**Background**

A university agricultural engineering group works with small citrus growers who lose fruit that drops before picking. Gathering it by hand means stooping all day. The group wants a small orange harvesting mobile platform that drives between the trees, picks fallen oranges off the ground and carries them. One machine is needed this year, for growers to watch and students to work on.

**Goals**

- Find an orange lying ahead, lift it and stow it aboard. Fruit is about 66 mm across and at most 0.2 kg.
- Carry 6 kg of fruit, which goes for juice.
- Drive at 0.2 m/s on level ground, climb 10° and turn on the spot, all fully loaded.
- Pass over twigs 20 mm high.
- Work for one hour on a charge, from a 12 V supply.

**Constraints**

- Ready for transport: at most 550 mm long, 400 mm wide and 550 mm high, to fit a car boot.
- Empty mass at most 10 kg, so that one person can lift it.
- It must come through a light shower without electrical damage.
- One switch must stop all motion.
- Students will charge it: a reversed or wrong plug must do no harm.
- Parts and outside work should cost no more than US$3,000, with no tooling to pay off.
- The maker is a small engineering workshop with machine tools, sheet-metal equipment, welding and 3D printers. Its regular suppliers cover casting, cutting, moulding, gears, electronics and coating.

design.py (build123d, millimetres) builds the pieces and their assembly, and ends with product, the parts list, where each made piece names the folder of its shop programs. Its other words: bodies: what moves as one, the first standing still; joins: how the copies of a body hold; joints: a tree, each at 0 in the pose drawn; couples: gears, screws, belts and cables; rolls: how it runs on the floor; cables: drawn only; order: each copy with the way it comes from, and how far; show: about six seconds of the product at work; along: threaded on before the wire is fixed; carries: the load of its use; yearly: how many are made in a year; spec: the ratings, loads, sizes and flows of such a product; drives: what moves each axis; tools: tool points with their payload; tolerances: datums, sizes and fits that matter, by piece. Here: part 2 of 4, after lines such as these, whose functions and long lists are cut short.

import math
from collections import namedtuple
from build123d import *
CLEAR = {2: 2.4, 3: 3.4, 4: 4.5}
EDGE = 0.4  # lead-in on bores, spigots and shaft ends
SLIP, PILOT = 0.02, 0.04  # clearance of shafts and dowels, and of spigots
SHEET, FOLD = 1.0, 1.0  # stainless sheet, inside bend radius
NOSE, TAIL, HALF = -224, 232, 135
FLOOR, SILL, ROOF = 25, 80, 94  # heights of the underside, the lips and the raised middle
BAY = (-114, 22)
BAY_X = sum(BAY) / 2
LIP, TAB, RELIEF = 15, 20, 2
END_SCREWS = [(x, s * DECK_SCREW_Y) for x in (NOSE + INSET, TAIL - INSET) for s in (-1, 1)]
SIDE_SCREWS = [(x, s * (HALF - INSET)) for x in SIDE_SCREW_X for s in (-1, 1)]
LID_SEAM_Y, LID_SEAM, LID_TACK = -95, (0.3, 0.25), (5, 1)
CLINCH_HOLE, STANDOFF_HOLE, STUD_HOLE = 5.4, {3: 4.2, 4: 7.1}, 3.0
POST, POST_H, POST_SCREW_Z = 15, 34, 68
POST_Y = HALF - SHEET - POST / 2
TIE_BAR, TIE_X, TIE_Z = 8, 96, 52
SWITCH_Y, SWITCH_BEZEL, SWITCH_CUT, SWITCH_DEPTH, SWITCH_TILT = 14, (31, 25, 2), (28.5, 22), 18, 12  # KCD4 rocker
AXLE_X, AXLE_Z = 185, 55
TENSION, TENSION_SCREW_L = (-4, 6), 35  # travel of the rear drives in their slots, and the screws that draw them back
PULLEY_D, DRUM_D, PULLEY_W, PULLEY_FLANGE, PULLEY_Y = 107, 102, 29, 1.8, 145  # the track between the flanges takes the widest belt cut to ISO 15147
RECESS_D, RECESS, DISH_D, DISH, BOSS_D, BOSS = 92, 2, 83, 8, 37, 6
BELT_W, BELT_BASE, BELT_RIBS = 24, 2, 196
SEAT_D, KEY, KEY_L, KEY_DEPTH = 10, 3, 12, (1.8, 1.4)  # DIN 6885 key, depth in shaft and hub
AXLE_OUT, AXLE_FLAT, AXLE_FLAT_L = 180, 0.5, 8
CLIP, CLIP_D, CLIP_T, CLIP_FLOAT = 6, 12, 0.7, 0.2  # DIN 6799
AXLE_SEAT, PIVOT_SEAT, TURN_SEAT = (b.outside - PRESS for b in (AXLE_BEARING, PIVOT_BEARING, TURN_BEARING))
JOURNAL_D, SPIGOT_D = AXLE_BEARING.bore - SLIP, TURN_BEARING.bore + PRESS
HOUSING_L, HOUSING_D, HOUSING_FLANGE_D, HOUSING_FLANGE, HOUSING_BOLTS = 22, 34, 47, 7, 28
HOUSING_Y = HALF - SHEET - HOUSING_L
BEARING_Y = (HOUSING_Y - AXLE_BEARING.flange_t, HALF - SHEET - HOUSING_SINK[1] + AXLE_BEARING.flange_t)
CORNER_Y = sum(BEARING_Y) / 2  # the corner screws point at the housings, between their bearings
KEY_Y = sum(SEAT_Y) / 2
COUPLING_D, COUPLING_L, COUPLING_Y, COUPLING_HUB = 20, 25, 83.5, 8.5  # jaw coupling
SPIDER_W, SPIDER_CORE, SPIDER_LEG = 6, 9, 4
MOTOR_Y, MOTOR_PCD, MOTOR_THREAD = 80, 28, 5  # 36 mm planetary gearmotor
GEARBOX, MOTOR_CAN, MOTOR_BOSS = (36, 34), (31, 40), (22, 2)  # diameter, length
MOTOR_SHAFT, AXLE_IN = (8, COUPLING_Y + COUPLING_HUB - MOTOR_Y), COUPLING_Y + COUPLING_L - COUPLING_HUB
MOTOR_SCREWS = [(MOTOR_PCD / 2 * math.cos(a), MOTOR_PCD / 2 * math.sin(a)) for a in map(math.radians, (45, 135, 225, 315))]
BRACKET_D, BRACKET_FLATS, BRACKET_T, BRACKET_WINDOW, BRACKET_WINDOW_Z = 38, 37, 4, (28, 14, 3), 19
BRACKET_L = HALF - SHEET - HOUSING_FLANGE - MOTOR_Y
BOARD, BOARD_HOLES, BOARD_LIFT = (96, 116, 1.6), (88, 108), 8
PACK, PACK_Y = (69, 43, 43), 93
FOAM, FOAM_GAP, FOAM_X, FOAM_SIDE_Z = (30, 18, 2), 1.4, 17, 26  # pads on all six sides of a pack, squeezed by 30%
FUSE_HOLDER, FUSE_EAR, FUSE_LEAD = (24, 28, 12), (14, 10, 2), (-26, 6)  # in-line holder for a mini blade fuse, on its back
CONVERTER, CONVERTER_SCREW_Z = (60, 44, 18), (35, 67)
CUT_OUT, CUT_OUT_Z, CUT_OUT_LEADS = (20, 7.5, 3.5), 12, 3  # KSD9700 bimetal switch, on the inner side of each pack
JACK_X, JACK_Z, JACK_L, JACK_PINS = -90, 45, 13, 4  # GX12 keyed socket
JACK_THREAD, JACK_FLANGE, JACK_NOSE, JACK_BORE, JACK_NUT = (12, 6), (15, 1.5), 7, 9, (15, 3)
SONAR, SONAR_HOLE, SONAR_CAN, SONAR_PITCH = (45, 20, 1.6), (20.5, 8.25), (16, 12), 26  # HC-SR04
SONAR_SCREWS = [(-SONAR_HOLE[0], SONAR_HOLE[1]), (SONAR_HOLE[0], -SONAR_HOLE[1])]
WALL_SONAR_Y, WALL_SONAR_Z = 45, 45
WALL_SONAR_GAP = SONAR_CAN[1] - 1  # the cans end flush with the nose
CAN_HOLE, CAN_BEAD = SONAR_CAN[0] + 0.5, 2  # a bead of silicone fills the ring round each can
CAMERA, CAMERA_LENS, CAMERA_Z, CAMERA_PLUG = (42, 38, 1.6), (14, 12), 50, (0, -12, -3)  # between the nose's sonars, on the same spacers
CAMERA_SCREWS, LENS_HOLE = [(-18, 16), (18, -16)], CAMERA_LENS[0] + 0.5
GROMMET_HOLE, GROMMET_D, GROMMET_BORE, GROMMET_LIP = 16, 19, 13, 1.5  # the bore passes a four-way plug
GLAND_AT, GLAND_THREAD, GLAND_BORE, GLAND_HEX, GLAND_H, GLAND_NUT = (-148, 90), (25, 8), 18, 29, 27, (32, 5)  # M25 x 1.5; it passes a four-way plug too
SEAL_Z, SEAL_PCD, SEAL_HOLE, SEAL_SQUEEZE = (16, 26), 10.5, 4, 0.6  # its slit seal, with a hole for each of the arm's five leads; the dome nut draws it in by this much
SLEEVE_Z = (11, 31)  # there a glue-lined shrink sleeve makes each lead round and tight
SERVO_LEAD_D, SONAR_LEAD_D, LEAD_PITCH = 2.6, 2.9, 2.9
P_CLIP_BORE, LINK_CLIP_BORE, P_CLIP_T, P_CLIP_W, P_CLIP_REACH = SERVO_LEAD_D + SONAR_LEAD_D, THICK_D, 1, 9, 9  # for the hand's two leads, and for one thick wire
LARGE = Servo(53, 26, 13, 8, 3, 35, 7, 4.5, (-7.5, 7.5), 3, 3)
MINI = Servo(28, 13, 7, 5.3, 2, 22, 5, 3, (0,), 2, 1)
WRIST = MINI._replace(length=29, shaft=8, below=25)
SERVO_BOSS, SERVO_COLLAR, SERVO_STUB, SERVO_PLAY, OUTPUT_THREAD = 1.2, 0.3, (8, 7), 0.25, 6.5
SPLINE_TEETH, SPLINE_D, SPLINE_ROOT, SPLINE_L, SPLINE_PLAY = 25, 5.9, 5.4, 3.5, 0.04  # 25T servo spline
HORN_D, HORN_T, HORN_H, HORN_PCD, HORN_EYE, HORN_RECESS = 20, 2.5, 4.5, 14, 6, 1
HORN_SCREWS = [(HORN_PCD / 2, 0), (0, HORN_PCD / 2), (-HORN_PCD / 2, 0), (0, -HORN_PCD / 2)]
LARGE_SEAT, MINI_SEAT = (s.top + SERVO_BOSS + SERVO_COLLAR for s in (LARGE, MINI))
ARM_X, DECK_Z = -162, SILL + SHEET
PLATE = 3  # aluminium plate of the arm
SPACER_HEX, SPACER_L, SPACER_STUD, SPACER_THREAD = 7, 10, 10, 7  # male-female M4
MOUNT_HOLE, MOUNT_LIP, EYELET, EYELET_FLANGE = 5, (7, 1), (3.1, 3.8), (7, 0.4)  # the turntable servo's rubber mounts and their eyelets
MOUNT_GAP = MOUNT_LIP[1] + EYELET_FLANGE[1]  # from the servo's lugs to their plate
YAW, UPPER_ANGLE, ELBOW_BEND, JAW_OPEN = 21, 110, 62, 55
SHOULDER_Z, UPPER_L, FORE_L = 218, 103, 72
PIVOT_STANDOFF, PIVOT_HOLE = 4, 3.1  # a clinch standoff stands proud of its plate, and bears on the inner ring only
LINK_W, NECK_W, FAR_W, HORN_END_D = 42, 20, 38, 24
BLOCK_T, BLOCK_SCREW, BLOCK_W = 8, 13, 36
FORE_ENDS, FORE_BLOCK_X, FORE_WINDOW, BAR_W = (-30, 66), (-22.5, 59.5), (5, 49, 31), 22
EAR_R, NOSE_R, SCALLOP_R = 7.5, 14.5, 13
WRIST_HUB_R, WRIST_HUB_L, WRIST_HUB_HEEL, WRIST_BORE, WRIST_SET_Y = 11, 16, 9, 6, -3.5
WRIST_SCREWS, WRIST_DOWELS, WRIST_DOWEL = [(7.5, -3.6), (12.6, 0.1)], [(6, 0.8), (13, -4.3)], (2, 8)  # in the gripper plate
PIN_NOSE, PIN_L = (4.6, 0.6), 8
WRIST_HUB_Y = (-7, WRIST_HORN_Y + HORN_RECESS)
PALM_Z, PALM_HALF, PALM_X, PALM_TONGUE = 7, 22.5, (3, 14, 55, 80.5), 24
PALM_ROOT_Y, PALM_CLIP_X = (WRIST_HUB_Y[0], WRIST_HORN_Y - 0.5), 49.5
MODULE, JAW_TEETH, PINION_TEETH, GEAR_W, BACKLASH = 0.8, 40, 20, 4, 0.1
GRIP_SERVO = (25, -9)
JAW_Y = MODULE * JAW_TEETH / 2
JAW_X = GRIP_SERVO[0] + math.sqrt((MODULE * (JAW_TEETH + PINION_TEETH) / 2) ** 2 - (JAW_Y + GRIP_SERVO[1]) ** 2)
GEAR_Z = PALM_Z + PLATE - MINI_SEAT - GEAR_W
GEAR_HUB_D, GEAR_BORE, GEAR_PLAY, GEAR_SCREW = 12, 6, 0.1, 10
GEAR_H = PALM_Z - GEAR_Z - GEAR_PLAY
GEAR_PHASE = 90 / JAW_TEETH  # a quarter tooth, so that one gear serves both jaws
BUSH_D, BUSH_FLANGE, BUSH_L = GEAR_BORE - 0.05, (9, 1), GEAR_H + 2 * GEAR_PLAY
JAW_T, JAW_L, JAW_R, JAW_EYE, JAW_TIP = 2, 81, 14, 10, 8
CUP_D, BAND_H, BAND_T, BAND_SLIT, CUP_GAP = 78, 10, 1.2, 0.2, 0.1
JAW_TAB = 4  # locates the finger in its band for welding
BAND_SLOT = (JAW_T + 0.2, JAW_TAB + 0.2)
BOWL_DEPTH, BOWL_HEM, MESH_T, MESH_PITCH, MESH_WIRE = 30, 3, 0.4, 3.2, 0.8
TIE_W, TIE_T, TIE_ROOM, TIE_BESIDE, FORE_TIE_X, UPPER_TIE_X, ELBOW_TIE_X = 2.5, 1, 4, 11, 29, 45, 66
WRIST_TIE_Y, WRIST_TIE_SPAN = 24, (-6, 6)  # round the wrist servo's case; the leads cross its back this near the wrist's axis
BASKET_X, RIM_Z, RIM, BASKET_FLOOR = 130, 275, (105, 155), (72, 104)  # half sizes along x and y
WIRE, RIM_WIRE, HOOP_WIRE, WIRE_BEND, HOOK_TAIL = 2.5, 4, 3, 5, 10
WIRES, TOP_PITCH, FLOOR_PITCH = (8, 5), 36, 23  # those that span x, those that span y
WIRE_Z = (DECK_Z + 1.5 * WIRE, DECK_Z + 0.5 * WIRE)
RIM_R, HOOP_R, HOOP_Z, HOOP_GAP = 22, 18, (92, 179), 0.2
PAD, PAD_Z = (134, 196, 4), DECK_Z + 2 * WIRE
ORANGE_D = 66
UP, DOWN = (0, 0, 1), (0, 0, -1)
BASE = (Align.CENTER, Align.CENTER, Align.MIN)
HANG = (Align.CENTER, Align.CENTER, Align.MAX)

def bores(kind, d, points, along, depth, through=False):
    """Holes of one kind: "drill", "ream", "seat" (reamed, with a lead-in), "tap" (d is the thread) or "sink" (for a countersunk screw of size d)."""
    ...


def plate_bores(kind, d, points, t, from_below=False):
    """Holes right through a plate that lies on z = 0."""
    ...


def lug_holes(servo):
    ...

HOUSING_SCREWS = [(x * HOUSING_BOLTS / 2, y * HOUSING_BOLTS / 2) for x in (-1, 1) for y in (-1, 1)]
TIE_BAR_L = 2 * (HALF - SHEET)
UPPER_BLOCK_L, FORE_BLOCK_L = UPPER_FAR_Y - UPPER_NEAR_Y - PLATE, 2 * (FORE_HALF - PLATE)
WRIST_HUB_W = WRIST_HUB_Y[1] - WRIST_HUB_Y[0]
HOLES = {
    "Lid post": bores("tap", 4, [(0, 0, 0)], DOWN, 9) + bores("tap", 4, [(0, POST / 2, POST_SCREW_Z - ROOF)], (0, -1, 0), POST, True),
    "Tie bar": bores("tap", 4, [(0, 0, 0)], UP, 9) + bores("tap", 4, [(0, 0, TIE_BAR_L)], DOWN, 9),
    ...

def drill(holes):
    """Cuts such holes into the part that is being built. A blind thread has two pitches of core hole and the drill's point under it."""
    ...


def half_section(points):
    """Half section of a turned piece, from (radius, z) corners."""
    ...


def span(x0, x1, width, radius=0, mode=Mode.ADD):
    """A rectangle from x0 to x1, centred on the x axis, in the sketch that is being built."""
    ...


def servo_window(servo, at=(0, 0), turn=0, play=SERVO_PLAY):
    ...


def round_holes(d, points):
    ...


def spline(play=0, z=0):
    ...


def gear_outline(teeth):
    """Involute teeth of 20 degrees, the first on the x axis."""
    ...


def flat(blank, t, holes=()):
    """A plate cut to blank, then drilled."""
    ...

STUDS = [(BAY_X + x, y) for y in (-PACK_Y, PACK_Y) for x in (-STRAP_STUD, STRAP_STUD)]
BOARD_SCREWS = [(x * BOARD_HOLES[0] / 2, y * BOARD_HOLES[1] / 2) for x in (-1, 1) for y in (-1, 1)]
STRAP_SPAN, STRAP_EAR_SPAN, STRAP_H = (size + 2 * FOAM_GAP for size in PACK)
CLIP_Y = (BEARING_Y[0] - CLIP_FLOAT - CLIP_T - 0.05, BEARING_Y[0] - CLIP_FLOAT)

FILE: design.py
def forearm_far_blank():
    """A bar from the elbow horn to the wrist servo, with a crosshead for each block."""
    with BuildSketch() as blank:
        span(FORE_BLOCK_X[0], FORE_L + NOSE_R, BAR_W, BAR_W / 2 - 1)
        Circle(HORN_END_D / 2)
        for x in FORE_BLOCK_X:
            span(x - 6, x + 6, 2 * BLOCK_SCREW + 12, 4)
        servo_window(WRIST, (FORE_L, 0), 180)
        round_holes(HORN_EYE, [(0, 0)])
    return blank.sketch


def make_forearm_far_plate():
    return flat(forearm_far_blank(), PLATE, HOLES["Forearm far plate"])


EAR_X, EAR_FILLET = FORE_L - FORE_BLOCK_X[1], 3.5
WRIST_SLOT = (WRIST.width + 1, WRIST.top + SERVO_BOSS - PLATE + 0.5)


def wrist_block_outline():
    with BuildSketch() as outline:
        Rectangle(BLOCK_T, LINK_W)
        span(0, EAR_X, 2 * EAR_R)
        with Locations((EAR_X, 0)):
            Circle(EAR_R)
        fillet(outline.vertices().filter_by(lambda v: abs(v.X - BLOCK_T / 2) < 0.01 and abs(v.Y) < EAR_R + 1), EAR_FILLET)
    return outline.sketch


def wrist_block_bar():
    with BuildSketch() as bar:
        Rectangle(BLOCK_T, LINK_W)
        round_holes(2 * SCALLOP_R, [(EAR_X, 0)])
    return bar.sketch


def make_wrist_block():
    """The forearm's end block, with an ear for the wrist bearing, a scallop for the hub and a slot for the servo's top."""
    with BuildPart() as block:
        extrude(wrist_block_outline(), PLATE)
        extrude(wrist_block_bar(), FORE_BLOCK_L)
        with Locations((0, 0, FORE_BLOCK_L)):
            Box(BLOCK_T, *WRIST_SLOT, align=HANG, mode=Mode.SUBTRACT)
        drill(HOLES["Wrist block"] + plate_bores("seat", PIVOT_SEAT, [(EAR_X, 0)], PLATE))
    return block.part


def wrist_hub_outline():
    """Round about the wrist axis, with a flat (-y) for the gripper plate."""
    r, heel = WRIST_HUB_R, (WRIST_HUB_L, WRIST_HUB_HEEL - PALM_Z)
    touch = math.atan2(heel[1], heel[0]) + math.acos(r / math.hypot(*heel))
    tangent, toe = (r * math.cos(touch), r * math.sin(touch)), (-math.sqrt(r**2 - PALM_Z**2), -PALM_Z)
    with BuildSketch() as outline:
        with BuildLine():
            Polyline(toe, (WRIST_HUB_L, -PALM_Z), heel, tangent)
            ThreePointArc(tangent, (-r, 0), toe)
        make_face()
    return outline.sketch


def make_wrist_hub():
    """The horn sits in a recess in its far face; the wrist pin slides in its bore."""
    with BuildPart() as hub:
        extrude(wrist_hub_outline(), WRIST_HUB_W, dir=UP)
        with Locations((0, 0, WRIST_HUB_W)):
            Cylinder((HORN_D + PILOT) / 2, HORN_RECESS, align=HANG, mode=Mode.SUBTRACT)
        drill(HOLES["Wrist hub"])
    return hub.part


def wrist_pin_profile():
    nose, plug = PIN_NOSE[0] / 2, (WRIST_BORE - SLIP) / 2
    return [(nose, 0), (nose, PIN_NOSE[1]), (plug, PIN_NOSE[1]), (plug, PIN_L - EDGE), (plug - EDGE, PIN_L)]


def make_wrist_pin():
    """Tapped M3 right through; its nose bears on the inner ring only."""
    with BuildPart() as pin:
        revolve(half_section([(0, 0), *wrist_pin_profile(), (0, PIN_L)]), Axis.Z)
        drill(plate_bores("tap", 3, [(0, 0)], PIN_L))
    return pin.part


# ---------------------------------------------------------------- gripper


def gripper_plate_blank():
    with BuildSketch() as blank:
        with Locations((0, sum(PALM_ROOT_Y) / 2)):
            span(PALM_X[0], PALM_X[2], PALM_ROOT_Y[1] - PALM_ROOT_Y[0], 1.5)
        span(PALM_X[1], PALM_X[2], 2 * PALM_HALF, 5)
        span(PALM_X[1], PALM_X[3], PALM_TONGUE, 3)
        servo_window(MINI, GRIP_SERVO, 90)
    return blank.sketch


def make_gripper_plate():
    return flat(gripper_plate_blank(), PLATE, HOLES["Gripper plate"])


def make_jaw_gear():
    with BuildPart() as gear:
        extrude(gear_outline(JAW_TEETH), GEAR_W, dir=UP)
        Cylinder(GEAR_HUB_D / 2, GEAR_H, align=BASE)
        drill(HOLES["Jaw gear"] + plate_bores("ream", GEAR_BORE, [(0, 0)], GEAR_H))
    return gear.part


def jaw_bush_profile():
    end = BUSH_FLANGE[1] + BUSH_L
    return [(BUSH_FLANGE[0] / 2, 0), (BUSH_FLANGE[0] / 2, BUSH_FLANGE[1]), (BUSH_D / 2, BUSH_FLANGE[1]), (BUSH_D / 2, end - 0.3), (BUSH_D / 2 - 0.3, end)]


def make_jaw_bush():
    profile = jaw_bush_profile()
    with BuildPart() as bush:
        revolve(half_section([(PIVOT_HOLE / 2, 0), *profile, (PIVOT_HOLE / 2, profile[-1][1])]), Axis.Z)
    return bush.part


BAND_Y = CUP_GAP - JAW_Y  # the cup's open edge, from its hinge; y points outward


def jaw_blank():
    """A disc on the gear, and a finger that ends in a tab through the cup's band."""
    tip, inner = JAW_L - CUP_D / 2, BAND_Y + (BAND_H - JAW_TIP) / 2
    with BuildSketch() as blank:
        Circle(JAW_R)
        Polygon((0, -JAW_R), (tip - 12, inner), (tip, inner), (tip, inner + JAW_TIP), (tip - 8, inner + JAW_TIP), (0, JAW_R - 2), align=None)
        with Locations((tip, inner + JAW_TIP / 2)):
            Rectangle(2 * BAND_T, JAW_TAB)
        round_holes(JAW_EYE, [(0, 0)])
        round_holes(CLEAR[3], [(-GEAR_SCREW, 0), (GEAR_SCREW, 0)])
    return blank.sketch


def make_jaw():
    return flat(jaw_blank(), JAW_T)


def make_cup_band():
    """A rolled strip; its seam lies on +x."""
    with BuildPart() as band:
        Cylinder(CUP_D / 2, BAND_H, align=BASE)
        Cylinder(CUP_D / 2 - BAND_T, BAND_H, align=BASE, mode=Mode.SUBTRACT)
        Box(CUP_D, BAND_SLIT, BAND_H, align=(Align.MIN, Align.CENTER, Align.MIN), mode=Mode.SUBTRACT)
        with Locations((-CUP_D / 2, 0, BAND_H / 2)):
            Box(4 * BAND_T, *BAND_SLOT, mode=Mode.SUBTRACT)
    return band.part


# ---------------------------------------------------------------- basket


def wire_lean(axis, k):
    """Angle off upright of the wire that spans this axis, k pitches from the middle."""
    return math.atan2(k * (TOP_PITCH - FLOOR_PITCH), RIM_Z - WIRE_Z[axis])


def wire_shape(axis, k):
    """Of one wire, in its own plane: height of the rim, radius of the hook, slope of the leg, length of the leg to the floor's corner."""
    lean = wire_lean(axis, k)
    height, hook = (RIM_Z - WIRE_Z[axis]) / math.cos(lean), (RIM_WIRE + WIRE) / 2 / math.cos(lean)
    out = RIM[axis] - BASKET_FLOOR[axis]
    reach = math.hypot(out, height)
    return height, hook, math.atan2(out, height) - math.asin(hook / reach), math.sqrt(reach**2 - hook**2)


def basket_wire(axis, k):
    """A U whose ends hook outward over the rim."""
    (height, hook, slope, leg), rim, foot = wire_shape(axis, k), RIM[axis], BASKET_FLOOR[axis]
    top = (foot + leg * math.sin(slope), leg * math.cos(slope))
    with BuildPart() as wire:
        with BuildLine(Plane.XZ) as path:
            FilletPolyline((-top[0], top[1]), (-foot, 0), (foot, 0), top, radius=WIRE_BEND)
            for s in (-1, 1):
                ThreePointArc((s * top[0], top[1]), (s * rim, height + hook), (s * (rim + hook), height))
                Line((s * (rim + hook), height), (s * (rim + hook), height - HOOK_TAIL))
        with BuildSketch(Plane.XY.offset(height - HOOK_TAIL)), Locations((rim + hook, 0)):
            Circle(WIRE / 2)
        sweep(path=path.wire())
    return wire.part


WIRE_STEPS = [[k - (n - 1) / 2 for k in range(n)] for n in WIRES]


def make_cross_wire_a():
    return basket_wire(0, 0.5)


def make_cross_wire_b():
    return basket_wire(0, 1.5)


def make_cross_wire_c():
    return basket_wire(0, 2.5)


def make_cross_wire_d():
    return basket_wire(0, 3.5)


def make_long_wire_a():
    return basket_wire(1, 0)


def make_long_wire_b():
    return basket_wire(1, 1)


def make_long_wire_c():
    return basket_wire(1, 2)


def hoop_size(z):
    """Half sizes of the hoop that lies against the outside of the wires at this height."""
    def outside(axis, k):
        slope = math.atan(math.tan(wire_shape(axis, k)[2]) / math.cos(wire_lean(axis, k)))
        return BASKET_FLOOR[axis] + (z - WIRE_Z[axis]) * math.tan(slope) + (WIRE + HOOP_WIRE) / 2 / math.cos(slope)
    return [max(outside(axis, k) for k in WIRE_STEPS[axis]) for axis in (0, 1)]


def hoop(size, radius, d):
    """A rounded rectangle of wire, butt-welded in the middle of a long side."""
    x, y = size
    with BuildPart() as ring:
        with BuildLine() as path:
            FilletPolyline((x, HOOP_GAP / 2), (x, y), (-x, y), (-x, -y), (x, -y), (x, -HOOP_GAP / 2), radius=radius)
        with BuildSketch(Plane((x, HOOP_GAP / 2, 0), z_dir=(0, 1, 0))):
            Circle(d / 2)
        sweep(path=path.wire())
    return ring.part


def make_basket_rim():
    return hoop(RIM, RIM_R, RIM_WIRE)


def make_middle_hoop():
    return hoop(hoop_size(HOOP_Z[1]), HOOP_R, HOOP_WIRE)


def make_bottom_hoop():
    return hoop(hoop_size(HOOP_Z[0]), HOOP_R, HOOP_WIRE)


def basket_pad_blank():
    with BuildSketch() as blank:
        RectangleRounded(*PAD[:2], 2)
    return blank.sketch


def make_basket_pad():
    return flat(basket_pad_blank(), PAD[2], HOLES["Basket pad"])


# ---------------------------------------------------------------- bought parts

HEADS = {"Cap": {2: (3.8, 2), 3: (5.5, 3), 4: (7, 4)}, "Button": {3: (5.7, 1.65), 4: (7.6, 2.2)}, "Countersunk": {3: (6.72, 1.86), 4: (8.96, 2.48)}}
SOCKET = {"Cap": {2: 1.5, 3: 2.5, 4: 3}, "Button": {3: 2, 4: 2.5}, "Countersunk": {3: 2, 4: 2.5}, "Set": {3: 1.5, 4: 2}}
STANDARD = {"Cap": "ISO4762", "Button": "ISO7380", "Countersunk": "ISO10642", "Set": "ISO4026"}
NUTS = {3: (5.5, 2.4, 4), 4: (7, 3.2, 5), 8: (13, 6.8, 9.2)}  # ISO 10511: across flats, hexagon, whole height
WASHER, LUG_WASHER = (8.4, 16, 1.6), (3.2, 7, 0.5)  # ISO 7089 M8 and M3
HORN_SCREW_L, HORN_SCREW_COLLAR = 6, (8, 0.7)
BOLT_L, BOLT_HEAD, BOLT_WASHER = 8, (7, 2.8), (9, 0.8)  # ISO 10644 M4


def hexagon(across, z=0):
    with BuildSketch(Plane.XY.offset(z)) as section:
        RegularPolygon(across / 2, 6, major_radius=False)
    return section.sketch


def make_screw(kind, d, length):
    r, (head, high) = d / 2, HEADS.get(kind, {}).get(d, (d, 0))
    crown = {"Cap": [(r, 0), (head / 2, 0), (head / 2, 0.9 * high), (0.45 * head, high), (0, high)],
             "Button": [(r, 0), (head / 2, 0), (head / 2, 0.15 * high), (0.45 * head, 0.45 * high), (0.35 * head, 0.8 * high), (0.22 * head, high), (0, high)],
             "Countersunk": [(r, -high), (head / 2, 0), (0, 0)], "Set": [(r, 0), (0, 0)]}[kind]
    with BuildPart() as screw:
        revolve(half_section([(0, -length), (0.76 * r, -length), (r, 0.12 * d - length), *crown]), Axis.Z)
        extrude(hexagon(SOCKET[kind][d], crown[-1][1]), -0.55 * (high or d), mode=Mode.SUBTRACT)
    return screw.part


def make_horn_screw():
    """A button head on a collar that covers the spline."""
    with BuildPart() as screw:
        Cylinder(HORN_SCREW_COLLAR[0] / 2, HORN_SCREW_COLLAR[1], align=BASE)
        with Locations((0, 0, HORN_SCREW_COLLAR[1])):
            add(make_screw("Button", 3, HORN_SCREW_L + HORN_SCREW_COLLAR[1]))
    return screw.part


def make_housing_bolt():
    """A hexagon bolt with a captive washer; z = 0 is the washer's face."""
    with BuildPart() as bolt:
        revolve(half_section([(0, BOLT_WASHER[1] - BOLT_L), (1.5, BOLT_WASHER[1] - BOLT_L), (2, BOLT_WASHER[1] - BOLT_L + 0.5), (2, 0),
                              (BOLT_WASHER[0] / 2, 0), (BOLT_WASHER[0] / 2, BOLT_WASHER[1]), (0, BOLT_WASHER[1])]), Axis.Z)
        extrude(hexagon(BOLT_HEAD[0], BOLT_WASHER[1]), BOLT_HEAD[1])
    return bolt.part


def make_lock_nut(d):
    across, hexagon_h, high = NUTS[d]
    with BuildPart() as nut:
        extrude(hexagon(across), hexagon_h)
        with Locations((0, 0, hexagon_h)):
            Cone(0.47 * across, 0.4 * across, high - hexagon_h, align=BASE)
        Cylinder(d / 2, high, align=BASE, mode=Mode.SUBTRACT)
    return nut.part


def make_tube(bore, outside, length):
    with BuildPart() as tube:
        Cylinder(outside / 2, length, align=BASE)
        Cylinder(bore / 2, length, align=BASE, mode=Mode.SUBTRACT)
    return tube.part


def make_clinch_nut():
    with BuildPart() as nut:
        revolve(half_section([(2, -0.9), (CLINCH_HOLE / 2, -0.9), (CLINCH_HOLE / 2, 0), (3.95, 0), (3.95, 2), (2, 2)]), Axis.Z)
    return nut.part


def make_stud():
    with BuildPart() as stud:
        Cylinder(STUD_HOLE / 2, 8, align=BASE)
    return stud.part


def make_hex_spacer(length):
    with BuildPart() as spacer:
        extrude(hexagon(4), length)
        Cylinder(1, length, align=BASE, mode=Mode.SUBTRACT)
    return spacer.part


def make_servo_spacer():
    """Male-female; its stud stands on z = 0."""
    with BuildPart() as spacer:
        extrude(hexagon(SPACER_HEX), -SPACER_L)
        Cylinder(2, SPACER_STUD, align=BASE)
        drill(bores("drill", 4, [(0, 0, -SPACER_L)], UP, SPACER_THREAD))
    return spacer.part


def make_dowel(d, length):
    with BuildPart() as dowel:
        Cylinder(d / 2, length, align=BASE)
        chamfer(dowel.edges().filter_by(GeomType.CIRCLE), d / 10)
    return dowel.part


def make_e_clip():
    with BuildPart() as clip:
        with BuildSketch():
            Circle(CLIP_D / 2)
            Circle(CLIP / 2, mode=Mode.SUBTRACT)
            span(0, CLIP_D, 0.87 * CLIP, mode=Mode.SUBTRACT)
        extrude(amount=CLIP_T)
    return clip.part


def make_key():
    with BuildPart() as key:
        with BuildSketch():
            SlotOverall(KEY_L, KEY)
        extrude(amount=KEY)
    return key.part


def race(bearing):
    return bearing.bore / 2 + 0.16 * (bearing.outside - bearing.bore)


def make_inner_ring(bearing):
    return make_tube(bearing.bore, 2 * race(bearing), bearing.width)


def make_outer_ring(bearing):
    """With its shields, and its flange on z = 0."""
    inside, outside, w = race(bearing) + 0.05, bearing.outside / 2, bearing.width
    shield = outside - 0.12 * (bearing.outside - bearing.bore)
    with BuildPart() as ring:
        revolve(half_section([(inside, 0.3), (shield, 0.3), (shield, 0), (outside, 0), (outside, w), (shield, w), (shield, w - 0.3), (inside, w - 0.3)]), Axis.Z)
        if bearing.flange:
            add(make_tube(bearing.outside, bearing.flange, bearing.flange_t))
    return ring.part


def make_belt():
    """Endless rough-top belting, as it lies on two pulleys."""
    straight, back = 2 * AXLE_X, DRUM_D / 2 + BELT_BASE
    half = straight + math.pi * back

    def point(s, r):
        side, s = (1, s) if s < half else (-1, s - half)
        turn = max(s - straight, 0) / back
        return side * (min(s, straight) - AXLE_X + r * math.sin(turn)), -side * r * math.cos(turn)

    rib = [(0, back), (0.2, AXLE_Z), (0.5, AXLE_Z), (0.7, back)]
    with BuildPart() as belt:
        with BuildSketch():
            Polygon(*[point((k + f) * 2 * half / BELT_RIBS, r) for k in range(BELT_RIBS) for f, r in rib], align=None)
            SlotCenterToCenter(straight, DRUM_D, mode=Mode.SUBTRACT)
        extrude(amount=BELT_W / 2, both=True)
    return belt.part


MOTOR_END, MOTOR_TAG, MOTOR_STUB = GEARBOX[1] + MOTOR_CAN[1], (11, 4), 6


def make_gearmotor():
    """The shaft is the z axis, the mounting face z = 0."""
    with BuildPart() as motor:
        Cylinder(GEARBOX[0] / 2, GEARBOX[1], align=HANG)
        Cylinder(MOTOR_CAN[0] / 2, MOTOR_END, align=HANG)
        Cylinder(5, MOTOR_END + 2, align=HANG)
        with Locations(*[(0, s * MOTOR_TAG[0], -MOTOR_END) for s in (-1, 1)]):
            Box(0.5, 3, MOTOR_TAG[1], align=HANG)
        Cylinder(MOTOR_BOSS[0] / 2, MOTOR_BOSS[1], align=BASE)
        Cylinder((MOTOR_SHAFT[0] + PILOT) / 2, 2 * MOTOR_STUB, mode=Mode.SUBTRACT)
        drill(bores("drill", 3, [(*p, 0) for p in MOTOR_SCREWS], DOWN, MOTOR_THREAD))
    return motor.part


def make_motor_shaft():
    with BuildPart() as shaft:
        with Locations((0, 0, -MOTOR_STUB)):
            Cylinder(MOTOR_SHAFT[0] / 2, MOTOR_SHAFT[1] + MOTOR_STUB, align=BASE)
        with Locations((MOTOR_SHAFT[0] / 2 - AXLE_FLAT, 0, MOTOR_BOSS[1] + 1)):
            Box(2, MOTOR_SHAFT[0], MOTOR_SHAFT[1], align=(Align.MIN, Align.CENTER, Align.MIN), mode=Mode.SUBTRACT)
    return shaft.part


COUPLING_SEATS = [(COUPLING_HUB / 2, MOTOR_SHAFT[0] / 2), (COUPLING_L - COUPLING_HUB / 2, JOURNAL_D / 2)]
SPIDER_Z = (COUPLING_L - SPIDER_W) / 2


def spider_outline(z=0):
    with BuildSketch(Plane.XY.offset(z)) as outline:
        Rectangle(COUPLING_D, SPIDER_LEG)
        Rectangle(SPIDER_LEG, COUPLING_D)
        Circle(SPIDER_CORE / 2)
    return outline.sketch


def make_coupling():
    """One of a coupling's two hubs; its two jaws stand between the spider's legs."""
    with BuildPart() as hub:
        Cylinder(COUPLING_D / 2, SPIDER_Z + SPIDER_W, align=BASE)
        extrude(spider_outline(COUPLING_HUB), COUPLING_L, mode=Mode.SUBTRACT)
        with Locations((0, 0, COUPLING_HUB)), PolarLocations(0, 2, 90):
            Box(COUPLING_D, COUPLING_D, COUPLING_L, align=Align.MIN, mode=Mode.SUBTRACT)
        Cylinder((MOTOR_SHAFT[0] + SLIP) / 2, COUPLING_HUB, align=BASE, mode=Mode.SUBTRACT)
        drill(bores("drill", 4, [(COUPLING_D / 2, 0, COUPLING_HUB / 2)], (-1, 0, 0), COUPLING_D / 2))
    return hub.part


def make_coupling_spider():
    with BuildPart() as spider:
        extrude(spider_outline(), SPIDER_W)
        Cylinder(COUPLING_D / 2 - 0.2, SPIDER_W, align=BASE, mode=Mode.INTERSECT)
    return spider.part


def servo_lead(servo):
    """Where the lead leaves its sleeve."""
    return (-servo.shaft - servo.sleeve, 0, 4 - servo.below)


def make_servo(servo):
    """Three-part case with slotted lugs; the shaft is the z axis, the front of the lugs z = 0."""
    x0, x1, lid = -servo.shaft, servo.length - servo.shaft, servo.top + SERVO_BOSS
    with BuildPart() as case:
        with BuildSketch(Plane.XY.offset(-servo.below)):
            span(x0, x1, servo.width, 1.5)
        extrude(amount=servo.below + servo.top)
        with BuildSketch():
            span(x0 - servo.lug, x1 + servo.lug, servo.width - 1, 2 if servo is LARGE else 4)
            round_holes(CLEAR[servo.screw], lug_holes(servo))
            with Locations(*[(x + math.copysign(servo.lug / 2, x), y) for x, y in lug_holes(servo)]):
                Rectangle(servo.lug, 0.6 * servo.screw, mode=Mode.SUBTRACT)
        extrude(amount=-servo.lug_t)
        with BuildSketch(Plane.XY.offset(servo.top)):
            Circle(0.42 * servo.width)
            span(0, 0.4 * servo.length, 0.5 * servo.width, 0.2 * servo.width)
        extrude(amount=SERVO_BOSS)
        for z in (2 - servo.below, -2.5 * servo.lug_t):  # seams of the case
            with BuildSketch(Plane.XY.offset(z)):
                span(x0 - 1, x1 + 1, servo.width + 2)
                span(x0 + 0.3, x1 - 0.3, servo.width - 0.6, 1.2, Mode.SUBTRACT)
            extrude(amount=-0.4, mode=Mode.SUBTRACT)
        with Locations(servo_lead(servo)):
            Box(servo.sleeve, 5.5, 3.5, align=(Align.MIN, Align.CENTER, Align.CENTER))
        with Locations((0, 0, lid)):
            Cylinder(SERVO_STUB[0] / 2 + 0.03, SERVO_STUB[1], align=HANG, mode=Mode.SUBTRACT)
        with Locations(((x0 + x1) / 2, 0, -servo.below)), GridLocations(servo.length - 5, servo.width - 5, 2, 2):
            Cylinder(1.4, 0.8, align=BASE, mode=Mode.SUBTRACT)
    return case.part


def make_servo_output():
    """z = 0 is the collar on which a horn or gear sits."""
    with BuildPart() as output:
        Cylinder(SERVO_STUB[0] / 2, SERVO_STUB[1] + SERVO_COLLAR, align=HANG)
        extrude(spline(), SPLINE_L)
        drill(bores("drill", 3, [(0, 0, SPLINE_L)], DOWN, OUTPUT_THREAD))
    return output.part


def make_horn():
    with BuildPart() as horn:
        Cylinder(4.5, HORN_H, align=BASE)
        with Locations((0, 0, HORN_H)):
            Cylinder(HORN_D / 2, HORN_T, align=HANG)
        extrude(spline(SPLINE_PLAY), SPLINE_L + 0.1, mode=Mode.SUBTRACT)
        drill(plate_bores("drill", 3.2, [(0, 0)], HORN_H) + bores("drill", 3, [(*p, HORN_H) for p in HORN_SCREWS], DOWN, HORN_T))
    return horn.part


def make_pinion():
    with BuildPart() as pinion:
        extrude(gear_outline(PINION_TEETH), GEAR_W, dir=UP)
        extrude(spline(SPLINE_PLAY), GEAR_W, mode=Mode.SUBTRACT)
    return pinion.part

def make_strainer_bowl():
    """Woven stainless bowl; its hem lies below z = 0, inside the band."""
    r = CUP_D / 2 - BAND_T
    count = int(r / MESH_PITCH)
    with BuildPart() as bowl:
        with BuildSketch(Plane.XZ):
            with BuildLine():
                sphere = (r**2 + BOWL_DEPTH**2) / (2 * BOWL_DEPTH)
                RadiusArc((r, 0), (0, BOWL_DEPTH), -sphere)
                RadiusArc((r - MESH_T, 0), (0, BOWL_DEPTH - MESH_T), MESH_T - sphere)
                Line((0, BOWL_DEPTH), (0, BOWL_DEPTH - MESH_T))
                Polyline((r, 0), (r, -BOWL_HEM), (r - MESH_T, -BOWL_HEM), (r - MESH_T, 0))
            make_face()
        revolve(axis=Axis.Z)
        # the weave is even along the dome, so seen along the axis it closes up toward the hem
        along = lambda s: sphere * math.sin(s / sphere)
        marks = [(along(k * MESH_PITCH + MESH_WIRE / 2), along((k + 1) * MESH_PITCH - MESH_WIRE / 2)) for k in range(-count - 2, count + 2)]
        openings = [Face(Wire.make_polygon([(x0, y0), (x1, y0), (x1, y1), (x0, y1)])) for x0, x1 in marks for y0, y1 in marks
                    if math.hypot(max(-x0, x1), max(-y0, y1)) < r - 2 * MESH_T]
        extrude(openings, BOWL_DEPTH + 1, dir=UP, mode=Mode.SUBTRACT)
    return bowl.part


SONAR_PLUG = (0, -SONAR[1] / 2 - 10, -1.3)


def make_sonar_board():
    with BuildPart() as board:
        with BuildSketch():
            Rectangle(*SONAR[:2])
            with GridLocations(2 * SONAR_HOLE[0], 2 * SONAR_HOLE[1], 2, 2):
                Circle(1.1, mode=Mode.SUBTRACT)
        extrude(amount=SONAR[2])
        with Locations((-13, 0), (0, 2), (13, 0)):
            Box(4, 9, 1.5, align=HANG)
        with Locations((0, 7.5, SONAR[2])):
            Box(10, 3.6, 3.5, align=BASE)
        with Locations(SONAR_PLUG):
            Box(10, 13, 2.6, align=(Align.CENTER, Align.MIN, Align.CENTER))
    return board.part


def make_sonar_can():
    r, high = SONAR_CAN[0] / 2, SONAR_CAN[1]
    with BuildPart() as can:
        revolve(half_section([(0, 0), (r, 0), (r, high - 0.6), (r - 0.6, high), (r - 1.6, high), (r - 1.6, high - 1), (0, high - 1)]), Axis.Z)
    return can.part


def make_camera():
    """Its lens looks along z; the lead's plug lies on its back."""
    with BuildPart() as camera:
        with BuildSketch():
            Rectangle(*CAMERA[:2])
            round_holes(2.2, CAMERA_SCREWS)
        extrude(amount=CAMERA[2])
        with Locations((0, 0, CAMERA[2])):
            Cylinder(CAMERA_LENS[0] / 2, CAMERA_LENS[1], align=BASE)
        with Locations((0, 0, CAMERA[2] + CAMERA_LENS[1])):
            Cylinder(4.5, 1, align=HANG, mode=Mode.SUBTRACT)
        with Locations(CAMERA_PLUG):
            Box(10, 13, 6, align=(Align.CENTER, Align.MIN, Align.CENTER))
    return camera.part


SWITCH_WELL, SWITCH_TAG_L = (24, 18, 7), 8
SWITCH_TAGS = [(x, y) for x in (-6, 6) for y in (-6, 6)]


def make_switch_body():
    with BuildPart() as body:
        Box(*SWITCH_BEZEL, align=BASE)
        chamfer(body.edges().group_by(Axis.Z)[-1], 0.8)
        Box(SWITCH_CUT[0] - 0.2, SWITCH_CUT[1] - 0.2, SWITCH_DEPTH, align=HANG)
        with Locations((0, 0, SWITCH_BEZEL[2])):
            Box(*SWITCH_WELL, align=HANG, mode=Mode.SUBTRACT)
        with Locations(*[(*p, -SWITCH_DEPTH) for p in SWITCH_TAGS]):
            Box(0.8, 6.3, SWITCH_TAG_L, align=HANG)
        wall = SWITCH_CUT[0] / 2 - 0.1
        with BuildSketch(Plane.XZ):  # a barb on a tongue at each end
            for s in (-1, 1):
                Polygon((s * wall, -SHEET), (s * (wall + 0.6), -SHEET), (s * wall, -7), align=None)
        extrude(amount=4, both=True)
        with BuildSketch(Plane.XZ), Locations((-1.5 + wall, -6), (1.5 - wall, -6)):
            Rectangle(1, 11)
        extrude(amount=SWITCH_CUT[1], both=True, mode=Mode.SUBTRACT)
        with Locations(Plane.XZ):
            Cylinder(1.05, SWITCH_WELL[1] + 2.4, mode=Mode.SUBTRACT)
    return body.part


def make_rocker():
    with BuildPart() as rocker:
        with BuildSketch(Plane.XZ):
            Polygon((-11, -2.5), (11, -2.5), (11, 5.5), (0, 4), (-11, 5.5), align=None)
        extrude(amount=SWITCH_WELL[1] / 2 - 0.2, both=True)
        with Locations(Plane.XZ):
            Cylinder(1, SWITCH_WELL[1] + 2)
    return rocker.part


def make_battery_pack():
    with BuildPart() as pack:
        Box(*PACK, align=BASE)
        fillet(pack.edges().filter_by(Axis.X), 8)
        chamfer(pack.faces().filter_by(Axis.X).edges(), 1.2)
    return pack.part


def make_foam_pad():
    with BuildPart() as pad:
        Box(*FOAM, align=BASE)
    return pad.part


def make_fuse_holder():
    """Its ear's hole stands on the z axis; the wire runs through it along y, and the cap faces -x."""
    with BuildPart() as holder:
        with Locations((FUSE_EAR[1] / 2 - FUSE_EAR[0], 0)):
            Box(*FUSE_HOLDER, align=(Align.MAX, Align.CENTER, Align.MIN))
            fillet(holder.edges().filter_by(Axis.X), 2)
            Box(*FUSE_EAR, align=(Align.MIN, Align.CENTER, Align.MIN))
        drill(plate_bores("drill", CLEAR[3], [(0, 0)], FUSE_EAR[2]))
    return holder.part


def make_converter():
    pitch = CONVERTER_SCREW_Z[1] - CONVERTER_SCREW_Z[0]
    with BuildPart() as case:
        Box(*CONVERTER, align=BASE)
        with Locations((0, 0, CONVERTER[2])), GridLocations(6, 0, 9, 1):
            Box(3, CONVERTER[1], 4, align=HANG, mode=Mode.SUBTRACT)
        drill(bores("drill", 4, [(0, s * pitch / 2, 0) for s in (-1, 1)], UP, 9))
    return case.part


def make_cut_out():
    """It lies on z = 0; both leads leave its -x end."""
    with BuildPart() as case:
        Box(*CUT_OUT, align=BASE)
        fillet(case.edges().filter_by(Axis.X), 1)
    return case.part


def make_jack():
    """Its flange bears on z = 0; the plug's ring screws onto its nose, and a key in the bore lets the plug in one way only."""
    r, flange, bore = JACK_THREAD[0] / 2, JACK_FLANGE[0] / 2, JACK_BORE / 2
    with BuildPart() as jack:
        revolve(half_section([(0, -8), (bore, -8), (bore, -JACK_THREAD[1]), (r, -JACK_THREAD[1]), (r, 0), (flange, 0), (flange, JACK_FLANGE[1]),
                              (r, JACK_FLANGE[1]), (r, JACK_NOSE), (bore, JACK_NOSE), (bore, -2), (0, -2)]), Axis.Z)
        with Locations((0, bore, -2)):
            Box(1.5, 1.6, JACK_NOSE, align=BASE)
        with Locations((0, 0, -JACK_L)), GridLocations(JACK_PINS, 0, 2, 1):
            Cylinder(0.75, JACK_L + JACK_NOSE - 3, align=BASE)
    return jack.part


def make_panel_nut(d, across, high):
    with BuildPart() as nut:
        extrude(hexagon(across), high)
        Cylinder(d / 2, high, align=BASE, mode=Mode.SUBTRACT)
    return nut.part


def make_jack_cap():
    """It is stretched over the socket's nose by 3%."""
    bore, outside, mouth = JACK_THREAD[0] / 2 - 0.2, JACK_FLANGE[0] / 2, JACK_FLANGE[1] + 0.5
    with BuildPart() as cap:
        revolve(half_section([(0, JACK_NOSE), (bore, JACK_NOSE), (bore, mouth), (outside, mouth), (outside, JACK_NOSE + 1), (outside - 0.5, JACK_NOSE + 1.5),
                              (0, JACK_NOSE + 1.5)]), Axis.Z)
    return cap.part


def make_sonar_seal(can=SONAR_CAN[0], hole=CAN_HOLE):
    """Silicone between a can or lens and its hole, with a fillet on the wall's inside (z = 0)."""
    r = can / 2
    with BuildPart() as seal:
        revolve(half_section([(r, -SHEET), (hole / 2, -SHEET), (hole / 2, 0), (r + CAN_BEAD, 0), (r, CAN_BEAD)]), Axis.Z)
    return seal.part


def make_weld_tack():
    with BuildPart() as tack:
        with BuildSketch(Plane.XZ):
            with BuildLine():
                Polyline((0, LID_TACK[1]), (0, 0), (LID_TACK[0] / 2, 0))
                TangentArc((0, LID_TACK[1]), (LID_TACK[0] / 2, 0), tangent=(1, 0))
            make_face()
        revolve(axis=Axis.Z)
    return tack.part


def make_grommet(panel, bore=GROMMET_BORE, hole=GROMMET_HOLE, outside=GROMMET_D, lip=GROMMET_LIP):
    edge = outside / 2 - lip / 2
    with BuildPart() as grommet:
        revolve(half_section([(bore / 2, -lip), (edge, -lip), (outside / 2, 0), (hole / 2, 0), (hole / 2, panel), (outside / 2, panel),
                              (edge, panel + lip), (bore / 2, panel + lip)]), Axis.Z)
    return grommet.part


def make_eyelet():
    """It lines a rubber mount and takes the clamping force of the screw; its flange spreads that on the servo's lug, 19 MPa at 500 N."""
    bore, tube, flange, top = EYELET[0] / 2, EYELET[1] / 2, EYELET_FLANGE[0] / 2, PLATE + MOUNT_LIP[1]
    with BuildPart() as eyelet:
        revolve(half_section([(bore, -MOUNT_GAP), (flange, -MOUNT_GAP), (flange, -MOUNT_LIP[1]), (tube, -MOUNT_LIP[1]), (tube, top), (bore, top)]), Axis.Z)
    return eyelet.part


SEAL_HOLES = [(SEAL_PCD / 2 * math.cos(a), SEAL_PCD / 2 * math.sin(a)) for a in map(math.radians, range(0, 360, 72))]


def make_gland():
    """Body and dome nut; the thread points down from z = 0."""
    thread_r, bore = GLAND_THREAD[0] / 2, GLAND_BORE / 2
    with BuildPart() as gland:
        revolve(half_section([(0, -GLAND_THREAD[1]), (thread_r, -GLAND_THREAD[1]), (thread_r, 8), (GLAND_HEX / 2 - 0.5, 8), (GLAND_HEX / 2 - 0.5, GLAND_H - 6),
                              (thread_r, GLAND_H - 2), (bore + 1, GLAND_H), (0, GLAND_H)]), Axis.Z)
        extrude(hexagon(GLAND_HEX), 4)
        extrude(hexagon(GLAND_HEX, 8), 9)
        Cylinder(bore, 2 * GLAND_H, mode=Mode.SUBTRACT)
    return gland.part


def make_gland_seal():
    with BuildPart() as seal:
        with BuildSketch(Plane.XY.offset(SEAL_Z[0])):
            Circle(GLAND_BORE / 2 + SEAL_SQUEEZE)
            round_holes(SEAL_HOLE, SEAL_HOLES)
        extrude(amount=SEAL_Z[1] - SEAL_Z[0])
    return seal.part


def make_sleeve(lead):
    return make_tube(lead, SEAL_HOLE, SLEEVE_Z[1] - SLEEVE_Z[0])


def make_cable_clamp(bore):
    """A P-clip; its screw stands on the z axis, and the leads run along y."""
    r = bore / 2 + P_CLIP_T
    with BuildPart() as clamp:
        with BuildSketch(Plane.XZ):
            with Locations((0, P_CLIP_T)):
                span(-P_CLIP_W / 2, P_CLIP_REACH, 2 * P_CLIP_T)
            with Locations((P_CLIP_REACH, r)):
                Circle(r)
                Circle(bore / 2, mode=Mode.SUBTRACT)
        extrude(amount=P_CLIP_W / 2, both=True)
        drill(plate_bores("drill", CLEAR[3], [(0, 0)], 2 * P_CLIP_T))
    return clamp.part


def tie_round(loop, head):
    """A cable tie drawn tight round these corners; its head stands out along x."""
    with BuildPart() as tie:
        with BuildSketch():
            Polygon(*loop, align=None)
            offset(amount=TIE_T)
            Polygon(*loop, align=None, mode=Mode.SUBTRACT)
        extrude(amount=TIE_W / 2, both=True)
        with Locations((head[0] + TIE_T / 2, head[1])):
            Box(4, 3.5, 4.5, align=(Align.MIN, Align.CENTER, Align.CENTER))
    return tie.part


def make_cable_tie(width, beside=0):
    """Round a plate of this width and the leads that lie on it, or reach so far beside its edge."""
    edge, over = width / 2 + beside, PLATE + TIE_ROOM
    return tie_round([(-width / 2, 0), (width / 2, 0), (edge, PLATE), (edge - width / 6, over), (beside - width / 3, over), (-width / 2, PLATE)], (edge, PLATE))


def make_wrist_tie():
    """Round the wrist servo's case and the three leads on its back (+x); y runs along the forearm from the wrist's axis."""
    side, front, rear = WRIST.width / 2, WRIST.shaft, WRIST.shaft - WRIST.length
    over = side + SONAR_LEAD_D + 0.3
    return tie_round([(-side, rear), (side, rear), *[(over, y) for y in WRIST_TIE_SPAN], (side, front), (-side, front)], (over, WRIST_TIE_SPAN[0]))


def make_orange():
    with BuildPart() as orange:
        Sphere(ORANGE_D / 2)
    return orange.part


# ---------------------------------------------------------------- where each copy sits, and the order of assembly

PLACES, BODIES, JOINS = {}, {"chassis": []}, []
WORLD = Location()


def at(origin, z=UP, x=None):
    return Plane(origin, x_dir=x, z_dir=z).location


def point(frame, *p):
    return [round(v, 4) for v in (frame * Pos(*p)).position]


def way(frame, *v):
    return [round(c, 6) for c in (frame * Pos(*v)).position - frame.position]


def copy(piece, body, place):
    PLACES.setdefault(piece, []).append(place)
    name = f"{piece}-{len(PLACES[piece])}"
    BODIES.setdefault(body, []).append(name)
    return name


def step(names, frame, side=UP, travel=40, then=()):
    """These copies come in from that side of frame; then lists the further moves of their way out."""
    names = names if isinstance(names, list) else [names]
    if then:
        return {"put": names, "path": [way(frame, *(travel * c for c in side)), *map(list, then)]}
    return {"put": names, "from": way(frame, *side), "travel": travel}


def put(steps, piece, body, places, side=UP, travel=40, join=None, then=()):
    """Adds one copy or several that come in the same way, all from that side of the first one's frame."""
    places = places if isinstance(places, list) else [places]
    names = [copy(piece, body, p) for p in places]
    steps.append(step(names, places[0], side, travel, then))
    if join:
        JOINS.extend([n, *join] for n in names)
    return names[0]


def spots(frame, points, z=0, head=UP):
    """Frames at these points of frame's plane z, looking up or down."""
    return [frame * at((*p, z), head, (1, 0, 0)) for p in points]


def screw(steps, kind, d, length, body, places, room=2, then=()):
    return put(steps, f"{kind} screw M{d}x{length}", body, places, travel=length + room, then=then)


def group(name, steps):
    ORDER.append({"group": name, "steps": steps})
    return "@" + name


def bearing(steps, name, outer_body, inner_body, place, seat):
    rings = [copy(f"{name} outer ring", outer_body, place), copy(f"{name} inner ring", inner_body, place)]
    steps.append(step(rings, place, DOWN, 12))
    JOINS.append([rings[0], seat, "press"])
    return rings[1]


def servo(steps, size, body, output_body, place, side, turn=0):
    seat = LARGE_SEAT if size == "Large" else MINI_SEAT
    pair = [copy(f"{size} servo", body, place), copy(f"{size} servo output", output_body, place * Pos(0, 0, seat) * Rot(0, 0, turn))]
    steps.append(step(pair, place, side, 60))
    return pair


def horn(steps, body, servo_place, seat=LARGE_SEAT):
    put(steps, "Servo horn", body, servo_place * Pos(0, 0, seat), travel=10)
    screw(steps, "Cap", 3, 6, body, servo_place * Pos(0, 0, seat + HORN_H))


def sonar(body, place):
    """The module, as one unit."""
    return [copy("Sonar board", body, place), *[copy("Sonar can", body, place * Pos(s * SONAR_PITCH / 2, 0, SONAR[2])) for s in (-1, 1)]]


def side_plate(link, y):
    """A plate of a link, from y toward the far side."""
    return link * at((0, y, 0), (0, 1, 0), (1, 0, 0))


ORDER, MAIN = [], []  # set screws, and screws without a lock nut, go in with medium threadlocker, which the joins don't list

# Tray with its clinch parts, of the hardened grade for stainless sheet. What seeps through its laps or the plain rockers leaves by the drains; the board is lacquered
TRAY = put(MAIN, "Tray", "chassis", WORLD)
LIFT = (0, 0, 80)  # out of the open tray
for x, y in END_SCREWS + SIDE_SCREWS:
    put(MAIN, "Clinch nut", "chassis", spots(WORLD, [(x, y)], SILL - SHEET, DOWN), UP, 5, (TRAY, "press"), [(-x / 4, -y / 4, 0), LIFT])
for y in (-CORNER_Y, CORNER_Y):
    put(MAIN, "Clinch nut", "chassis", at((NOSE + 2 * SHEET, y, AXLE_Z), (1, 0, 0)), UP, 30, (TRAY, "press"), [(0, -y / 4, 0), LIFT])
    screw(MAIN, "Cap", 4, 6, "chassis", at((NOSE, y, AXLE_Z), (-1, 0, 0)))
put(MAIN, "Stud", "chassis", spots(WORLD, STUDS, FLOOR), DOWN, 12, (TRAY, "press"))
BOARD_FRAME = Pos(BAY_X, 0, FLOOR + BOARD_LIFT)
put(MAIN, "Board standoff", "chassis", spots(BOARD_FRAME, BOARD_SCREWS, -BOARD_LIFT), DOWN, 12, (TRAY, "press"))

# Sonars in the nose, converter on the tail wall, charging socket in the far wall
WALL_SONARS = [at((NOSE + SHEET + WALL_SONAR_GAP + SONAR[2], y, WALL_SONAR_Z), (-1, 0, 0), (0, 1, 0)) for y in (-WALL_SONAR_Y, WALL_SONAR_Y)]
for frame in WALL_SONARS:
    put(MAIN, "Short spacer", "chassis", spots(frame, SONAR_SCREWS, SONAR[2]), DOWN, 30, then=[LIFT])
    screw(MAIN, "Cap", 2, 5, "chassis", spots(frame, SONAR_SCREWS, SONAR[2] + WALL_SONAR_GAP + SHEET))
    beads = [put(MAIN, "Sonar seal", "chassis", place, UP, 30, (TRAY, "glue"), [LIFT])
             for place in spots(frame, [(s * SONAR_PITCH / 2, 0) for s in (-1, 1)], SONAR[2] + WALL_SONAR_GAP, DOWN)]
    module = sonar("chassis", frame)
    MAIN.append(step(module, frame, DOWN, 30, [LIFT]))
    JOINS += [[bead, can, "glue"] for bead, can in zip(beads, module[1:])]
    screw(MAIN, "Cap", 2, 5, "chassis", spots(frame, SONAR_SCREWS, 0, DOWN), 20, [LIFT])
# The camera goes in between them in the same way
CAMERA_FRAME = at((NOSE + SHEET + WALL_SONAR_GAP + CAMERA[2], 0, CAMERA_Z), (-1, 0, 0), (0, 1, 0))
put(MAIN, "Short spacer", "chassis", spots(CAMERA_FRAME, CAMERA_SCREWS, CAMERA[2]), DOWN, 30, then=[LIFT])
screw(MAIN, "Cap", 2, 5, "chassis", spots(CAMERA_FRAME, CAMERA_SCREWS, CAMERA[2] + WALL_SONAR_GAP + SHEET))
lens_bead = put(MAIN, "Lens seal", "chassis", spots(CAMERA_FRAME, [(0, 0)], CAMERA[2] + WALL_SONAR_GAP, DOWN), UP, 30, (TRAY, "glue"), [LIFT])
JOINS.append([lens_bead, put(MAIN, "Camera", "chassis", CAMERA_FRAME, DOWN, 30, then=[LIFT]), "glue"])
screw(MAIN, "Cap", 2, 5, "chassis", spots(CAMERA_FRAME, CAMERA_SCREWS, 0, DOWN), 20, [LIFT])
CONVERTER_FRAME = at((TAIL - SHEET, 0, sum(CONVERTER_SCREW_Z) / 2), (-1, 0, 0), (0, 1, 0))
put(MAIN, "Servo converter", "chassis", CONVERTER_FRAME, then=[LIFT])
screw(MAIN, "Cap", 4, 8, "chassis", [at((TAIL, 0, z), (1, 0, 0)) for z in CONVERTER_SCREW_Z])
JACK_FRAME = at((JACK_X, HALF, JACK_Z), (0, 1, 0), (1, 0, 0))
jack = put(MAIN, "Charging socket", "chassis", JACK_FRAME, travel=20)
put(MAIN, "Socket nut", "chassis", spots(JACK_FRAME, [(0, 0)], -SHEET, DOWN), travel=25, then=[LIFT])
put(MAIN, "Socket cap", "chassis", JACK_FRAME, travel=10, join=(jack, "press"))

# Four like drives; in each frame z points outward along the axle and y up. Motor, bracket and housing are centred on one another, and go in as one.
WHEELS = {f"{end} {side} wheel": at((x, 0, AXLE_Z), (0, s, 0), (-s, 0, 0))
          for side, s in (("near", -1), ("far", 1)) for end, x in (("front", -AXLE_X), ("rear", AXLE_X))}
PULLEYS, MOTORS = {}, {}
for wheel, frame in WHEELS.items():
    shaft, unit, seats = frame * Rot(0, 0, 90), [], []  # flats and key face up
    set_screws = [frame * at((0, r - AXLE_FLAT + 6, COUPLING_Y + z), (0, 1, 0)) for z, r in COUPLING_SEATS]
    housing = put(seats, "Bearing housing", "chassis", frame * Pos(0, 0, HOUSING_Y))
    rings = [bearing(seats, "Axle bearing", "chassis", wheel, spots(frame, [(0, 0)], y, side)[0], housing) for y, side in zip(BEARING_Y, (UP, DOWN))]
    put(unit, "Motor bracket", "chassis", frame * Pos(0, 0, MOTOR_Y))
    MOTORS[wheel] = [copy("Gearmotor", "chassis", frame * Pos(0, 0, MOTOR_Y)), copy("Gearmotor shaft", wheel, shaft * Pos(0, 0, MOTOR_Y))]
    unit.append(step(MOTORS[wheel], frame, DOWN, 30))
    screw(unit, "Cap", 3, 8, "chassis", spots(frame, MOTOR_SCREWS, MOTOR_Y + BRACKET_T), BRACKET_L)
    coupling = shaft * Pos(0, 0, COUPLING_Y)
    hubs = [copy("Coupling", wheel, place) for place in (coupling, *spots(coupling, [(0, 0)], COUPLING_L, DOWN))]
    unit.append(step([*hubs, copy("Coupling spider", wheel, coupling * Pos(0, 0, SPIDER_Z))], coupling, UP, BRACKET_L))
    screw(unit, "Set", 4, 6, wheel, set_screws[0], 15)
    unit.append(step(group(wheel + " housing", seats), frame, UP, HOUSING_L))
    for s in (-1, 1):
        screw(unit, "Button", 4, 8, "chassis", frame * at((0, s * BRACKET_FLATS / 2, CORNER_Y), (0, s, 0)))
    inward = [way(frame, 0, 0, -LIP - 2), LIFT]
    MAIN.append(step(group(wheel + " drive", unit), WORLD, (-math.copysign(1, frame.position.X), 0, -0.1), 40, inward))
    put(MAIN, "Housing bolt", "chassis", spots(frame, HOUSING_SCREWS, HALF), travel=BOLT_L + 2)
    axle = put(MAIN, "Axle", wheel, shaft, travel=50)
    JOINS += [[ring, axle, "glue"] for ring in rings]  # it slides in by hand, with bearing retainer
    put(MAIN, "E-clip", wheel, shaft * Pos(0, 0, CLIP_Y[0]) * Rot(0, 0, 180), (-1, 0, 0), 35, (axle, "snap"))
    screw(MAIN, "Set", 4, 6, wheel, set_screws[1], 30)
    put(MAIN, "Key", wheel, frame * at((0, SEAT_D / 2 - KEY_DEPTH[0], KEY_Y), (0, 1, 0), UP), travel=10)
    PULLEYS[wheel] = put(MAIN, "Pulley", wheel, shaft * Pos(0, 0, PULLEY_Y))
    put(MAIN, "Washer M8", wheel, frame * Pos(0, 0, PULLEY_Y + PULLEY_W - BOSS), travel=20)
    put(MAIN, "Lock nut M8", wheel, frame * Pos(0, 0, PULLEY_Y + PULLEY_W - BOSS + WASHER[2]), travel=20)
BELTS = {side: copy("Belt", "chassis", at((0, s * (PULLEY_Y + PULLEY_W / 2), AXLE_Z), (0, -1, 0), (1, 0, 0))) for side, s in (("near", -1), ("far", 1))}
# An endless belt is slipped over the flanges while its rear drive stands forward
MAIN += [{"put": [belt], "in_place": "wound"} for belt in BELTS.values()]
# Each tail corner's screw, captive by its lock nut, then draws that drive back; a spanner behind the pulley locks the housing's bolts
for y in (-CORNER_Y, CORNER_Y):
    put(MAIN, "Lock nut M4", "chassis", at((TAIL - 2 * SHEET, y, AXLE_Z), (-1, 0, 0), (0, 1, 0)), UP, 10, then=[(0, -y / 5, 0), LIFT])
    put(MAIN, "Tension screw", "chassis", at((TAIL, y, AXLE_Z), (1, 0, 0)), travel=TENSION_SCREW_L + 2)

# Board, packs and braces
put(MAIN, "Control board", "chassis", BOARD_FRAME, travel=70)
screw(MAIN, "Cap", 3, 6, "chassis", spots(BOARD_FRAME, BOARD_SCREWS, BOARD[2]))
PACK_FRAMES = [at((BAY_X, s * PACK_Y, FLOOR + SHEET), UP, (-s, 0, 0)) for s in (-1, 1)]  # the plus ends face opposite ways; the pair has one plug
CUT_OUTS = {side: at((BAY_X, s * (PACK_Y - PACK[1] / 2), FLOOR + SHEET + FOAM_GAP + CUT_OUT_Z), (0, -s, 0), (1, 0, 0)) for side, s in (("near", -1), ("far", 1))}
for frame, side in zip(PACK_FRAMES, CUT_OUTS):
    unit, base = [], frame * Pos(0, 0, FOAM_GAP)
    pack = put(unit, "Battery pack", "chassis", base)
    put(unit, "Thermal cut-out", "chassis", CUT_OUTS[side], travel=10, join=(pack, "glue"))  # with heat-conducting adhesive
    for s in (-1, 1):
        pads = [at((s * PACK[0] / 2, 0, PACK[2] / 2), (s, 0, 0), UP), at((0, s * PACK[1] / 2, FOAM_SIDE_Z), (0, s, 0), (1, 0, 0)),
                Pos(s * FOAM_X, 0, PACK[2]), at((s * FOAM_X, 0, 0), DOWN, (1, 0, 0))]
        for pad in pads:
            put(unit, "Foam pad", "chassis", base * pad, travel=10, join=(pack, "glue"))
    MAIN.append(step(group(side + " pack", unit), frame, UP, 75))
    unit = []
    strap = put(unit, "Battery strap", "chassis", frame)
    put(unit, "Stud", "chassis", frame * Pos(0, 0, STRAP_H), DOWN, 50, (strap, "press"))
    MAIN.append(step(group(side + " strap", unit), frame, UP, 75))
put(MAIN, "Lock nut M3", "chassis", spots(WORLD, STUDS, FLOOR + 2 * SHEET), travel=10)
FUSE_FRAME, LINK_CLIP_FRAME = (frame * Pos(0, 0, STRAP_H + SHEET) for frame in PACK_FRAMES)  # the link between the packs carries the main fuse
for piece, frame, thick in (("Fuse holder", FUSE_FRAME, FUSE_EAR[2]), ("Link clamp", LINK_CLIP_FRAME, 2 * P_CLIP_T)):
    put(MAIN, piece, "chassis", frame, travel=30)
    put(MAIN, "Lock nut M3", "chassis", frame * Pos(0, 0, thick), travel=25)
put(MAIN, "Tie bar", "chassis", at((TIE_X, -TIE_BAR_L / 2, TIE_Z), (0, 1, 0), (1, 0, 0)), (-1, 0, 0), TIE_X - BAY[1] + TIE_BAR, then=[LIFT])
for s in (-1, 1):
    screw(MAIN, "Cap", 4, 8, "chassis", at((TIE_X, s * HALF, TIE_Z), (0, s, 0)))
    put(MAIN, "Lid post", "chassis", at((BAY_X, s * POST_Y, ROOF), UP, (s, 0, 0)))
    screw(MAIN, "Cap", 4, 8, "chassis", at((BAY_X, s * HALF, POST_SCREW_Z), (0, s, 0)))

# Gripper
TURN = Pos(ARM_X, 0, 0) * Rot(0, 0, YAW)
SHOULDER = TURN * Pos(0, 0, SHOULDER_Z)
UPRIGHT = SHOULDER * Rot(0, -90, 0)
UPPER = SHOULDER * Rot(0, -UPPER_ANGLE, 0)
FORE = UPPER * Pos(UPPER_L, 0, 0) * Rot(0, ELBOW_BEND, 0)
HAND = FORE * Pos(FORE_L, 0, 0)
PALM = HAND * Pos(0, 0, PALM_Z)
JAWS = {name: HAND * Pos(JAW_X, s * JAW_Y, GEAR_Z) * Rot(0, 0, s * JAW_OPEN) for name, s in (("near jaw", -1), ("far jaw", 1))}
MESH_LINE = math.degrees(math.atan2(-JAW_Y - GRIP_SERVO[1], JAW_X - GRIP_SERVO[0]))
PINION_TURN = MESH_LINE + (180 - JAW_TEETH * (GEAR_PHASE - JAW_OPEN - MESH_LINE - 180)) / PINION_TEETH

hand = []
WRIST_HUB_FRAME = side_plate(HAND, WRIST_HUB_Y[0])
hub = put(hand, "Wrist hub", "hand", WRIST_HUB_FRAME)
put(hand, "Wrist dowel", "hand", spots(PALM, WRIST_DOWELS, PLATE - WRIST_DOWEL[1]), travel=10, join=(hub, "press"))
put(hand, "Gripper plate", "hand", PALM, travel=10)
screw(hand, "Button", 3, 8, "hand", spots(PALM, WRIST_SCREWS, PLATE))
GRIP_SERVO_FRAME = PALM * at((*GRIP_SERVO, PLATE), DOWN, (0, 1, 0))
GRIP_DRIVE = servo(hand, "Mini", "hand", "pinion", GRIP_SERVO_FRAME, DOWN, 90 - PINION_TURN)
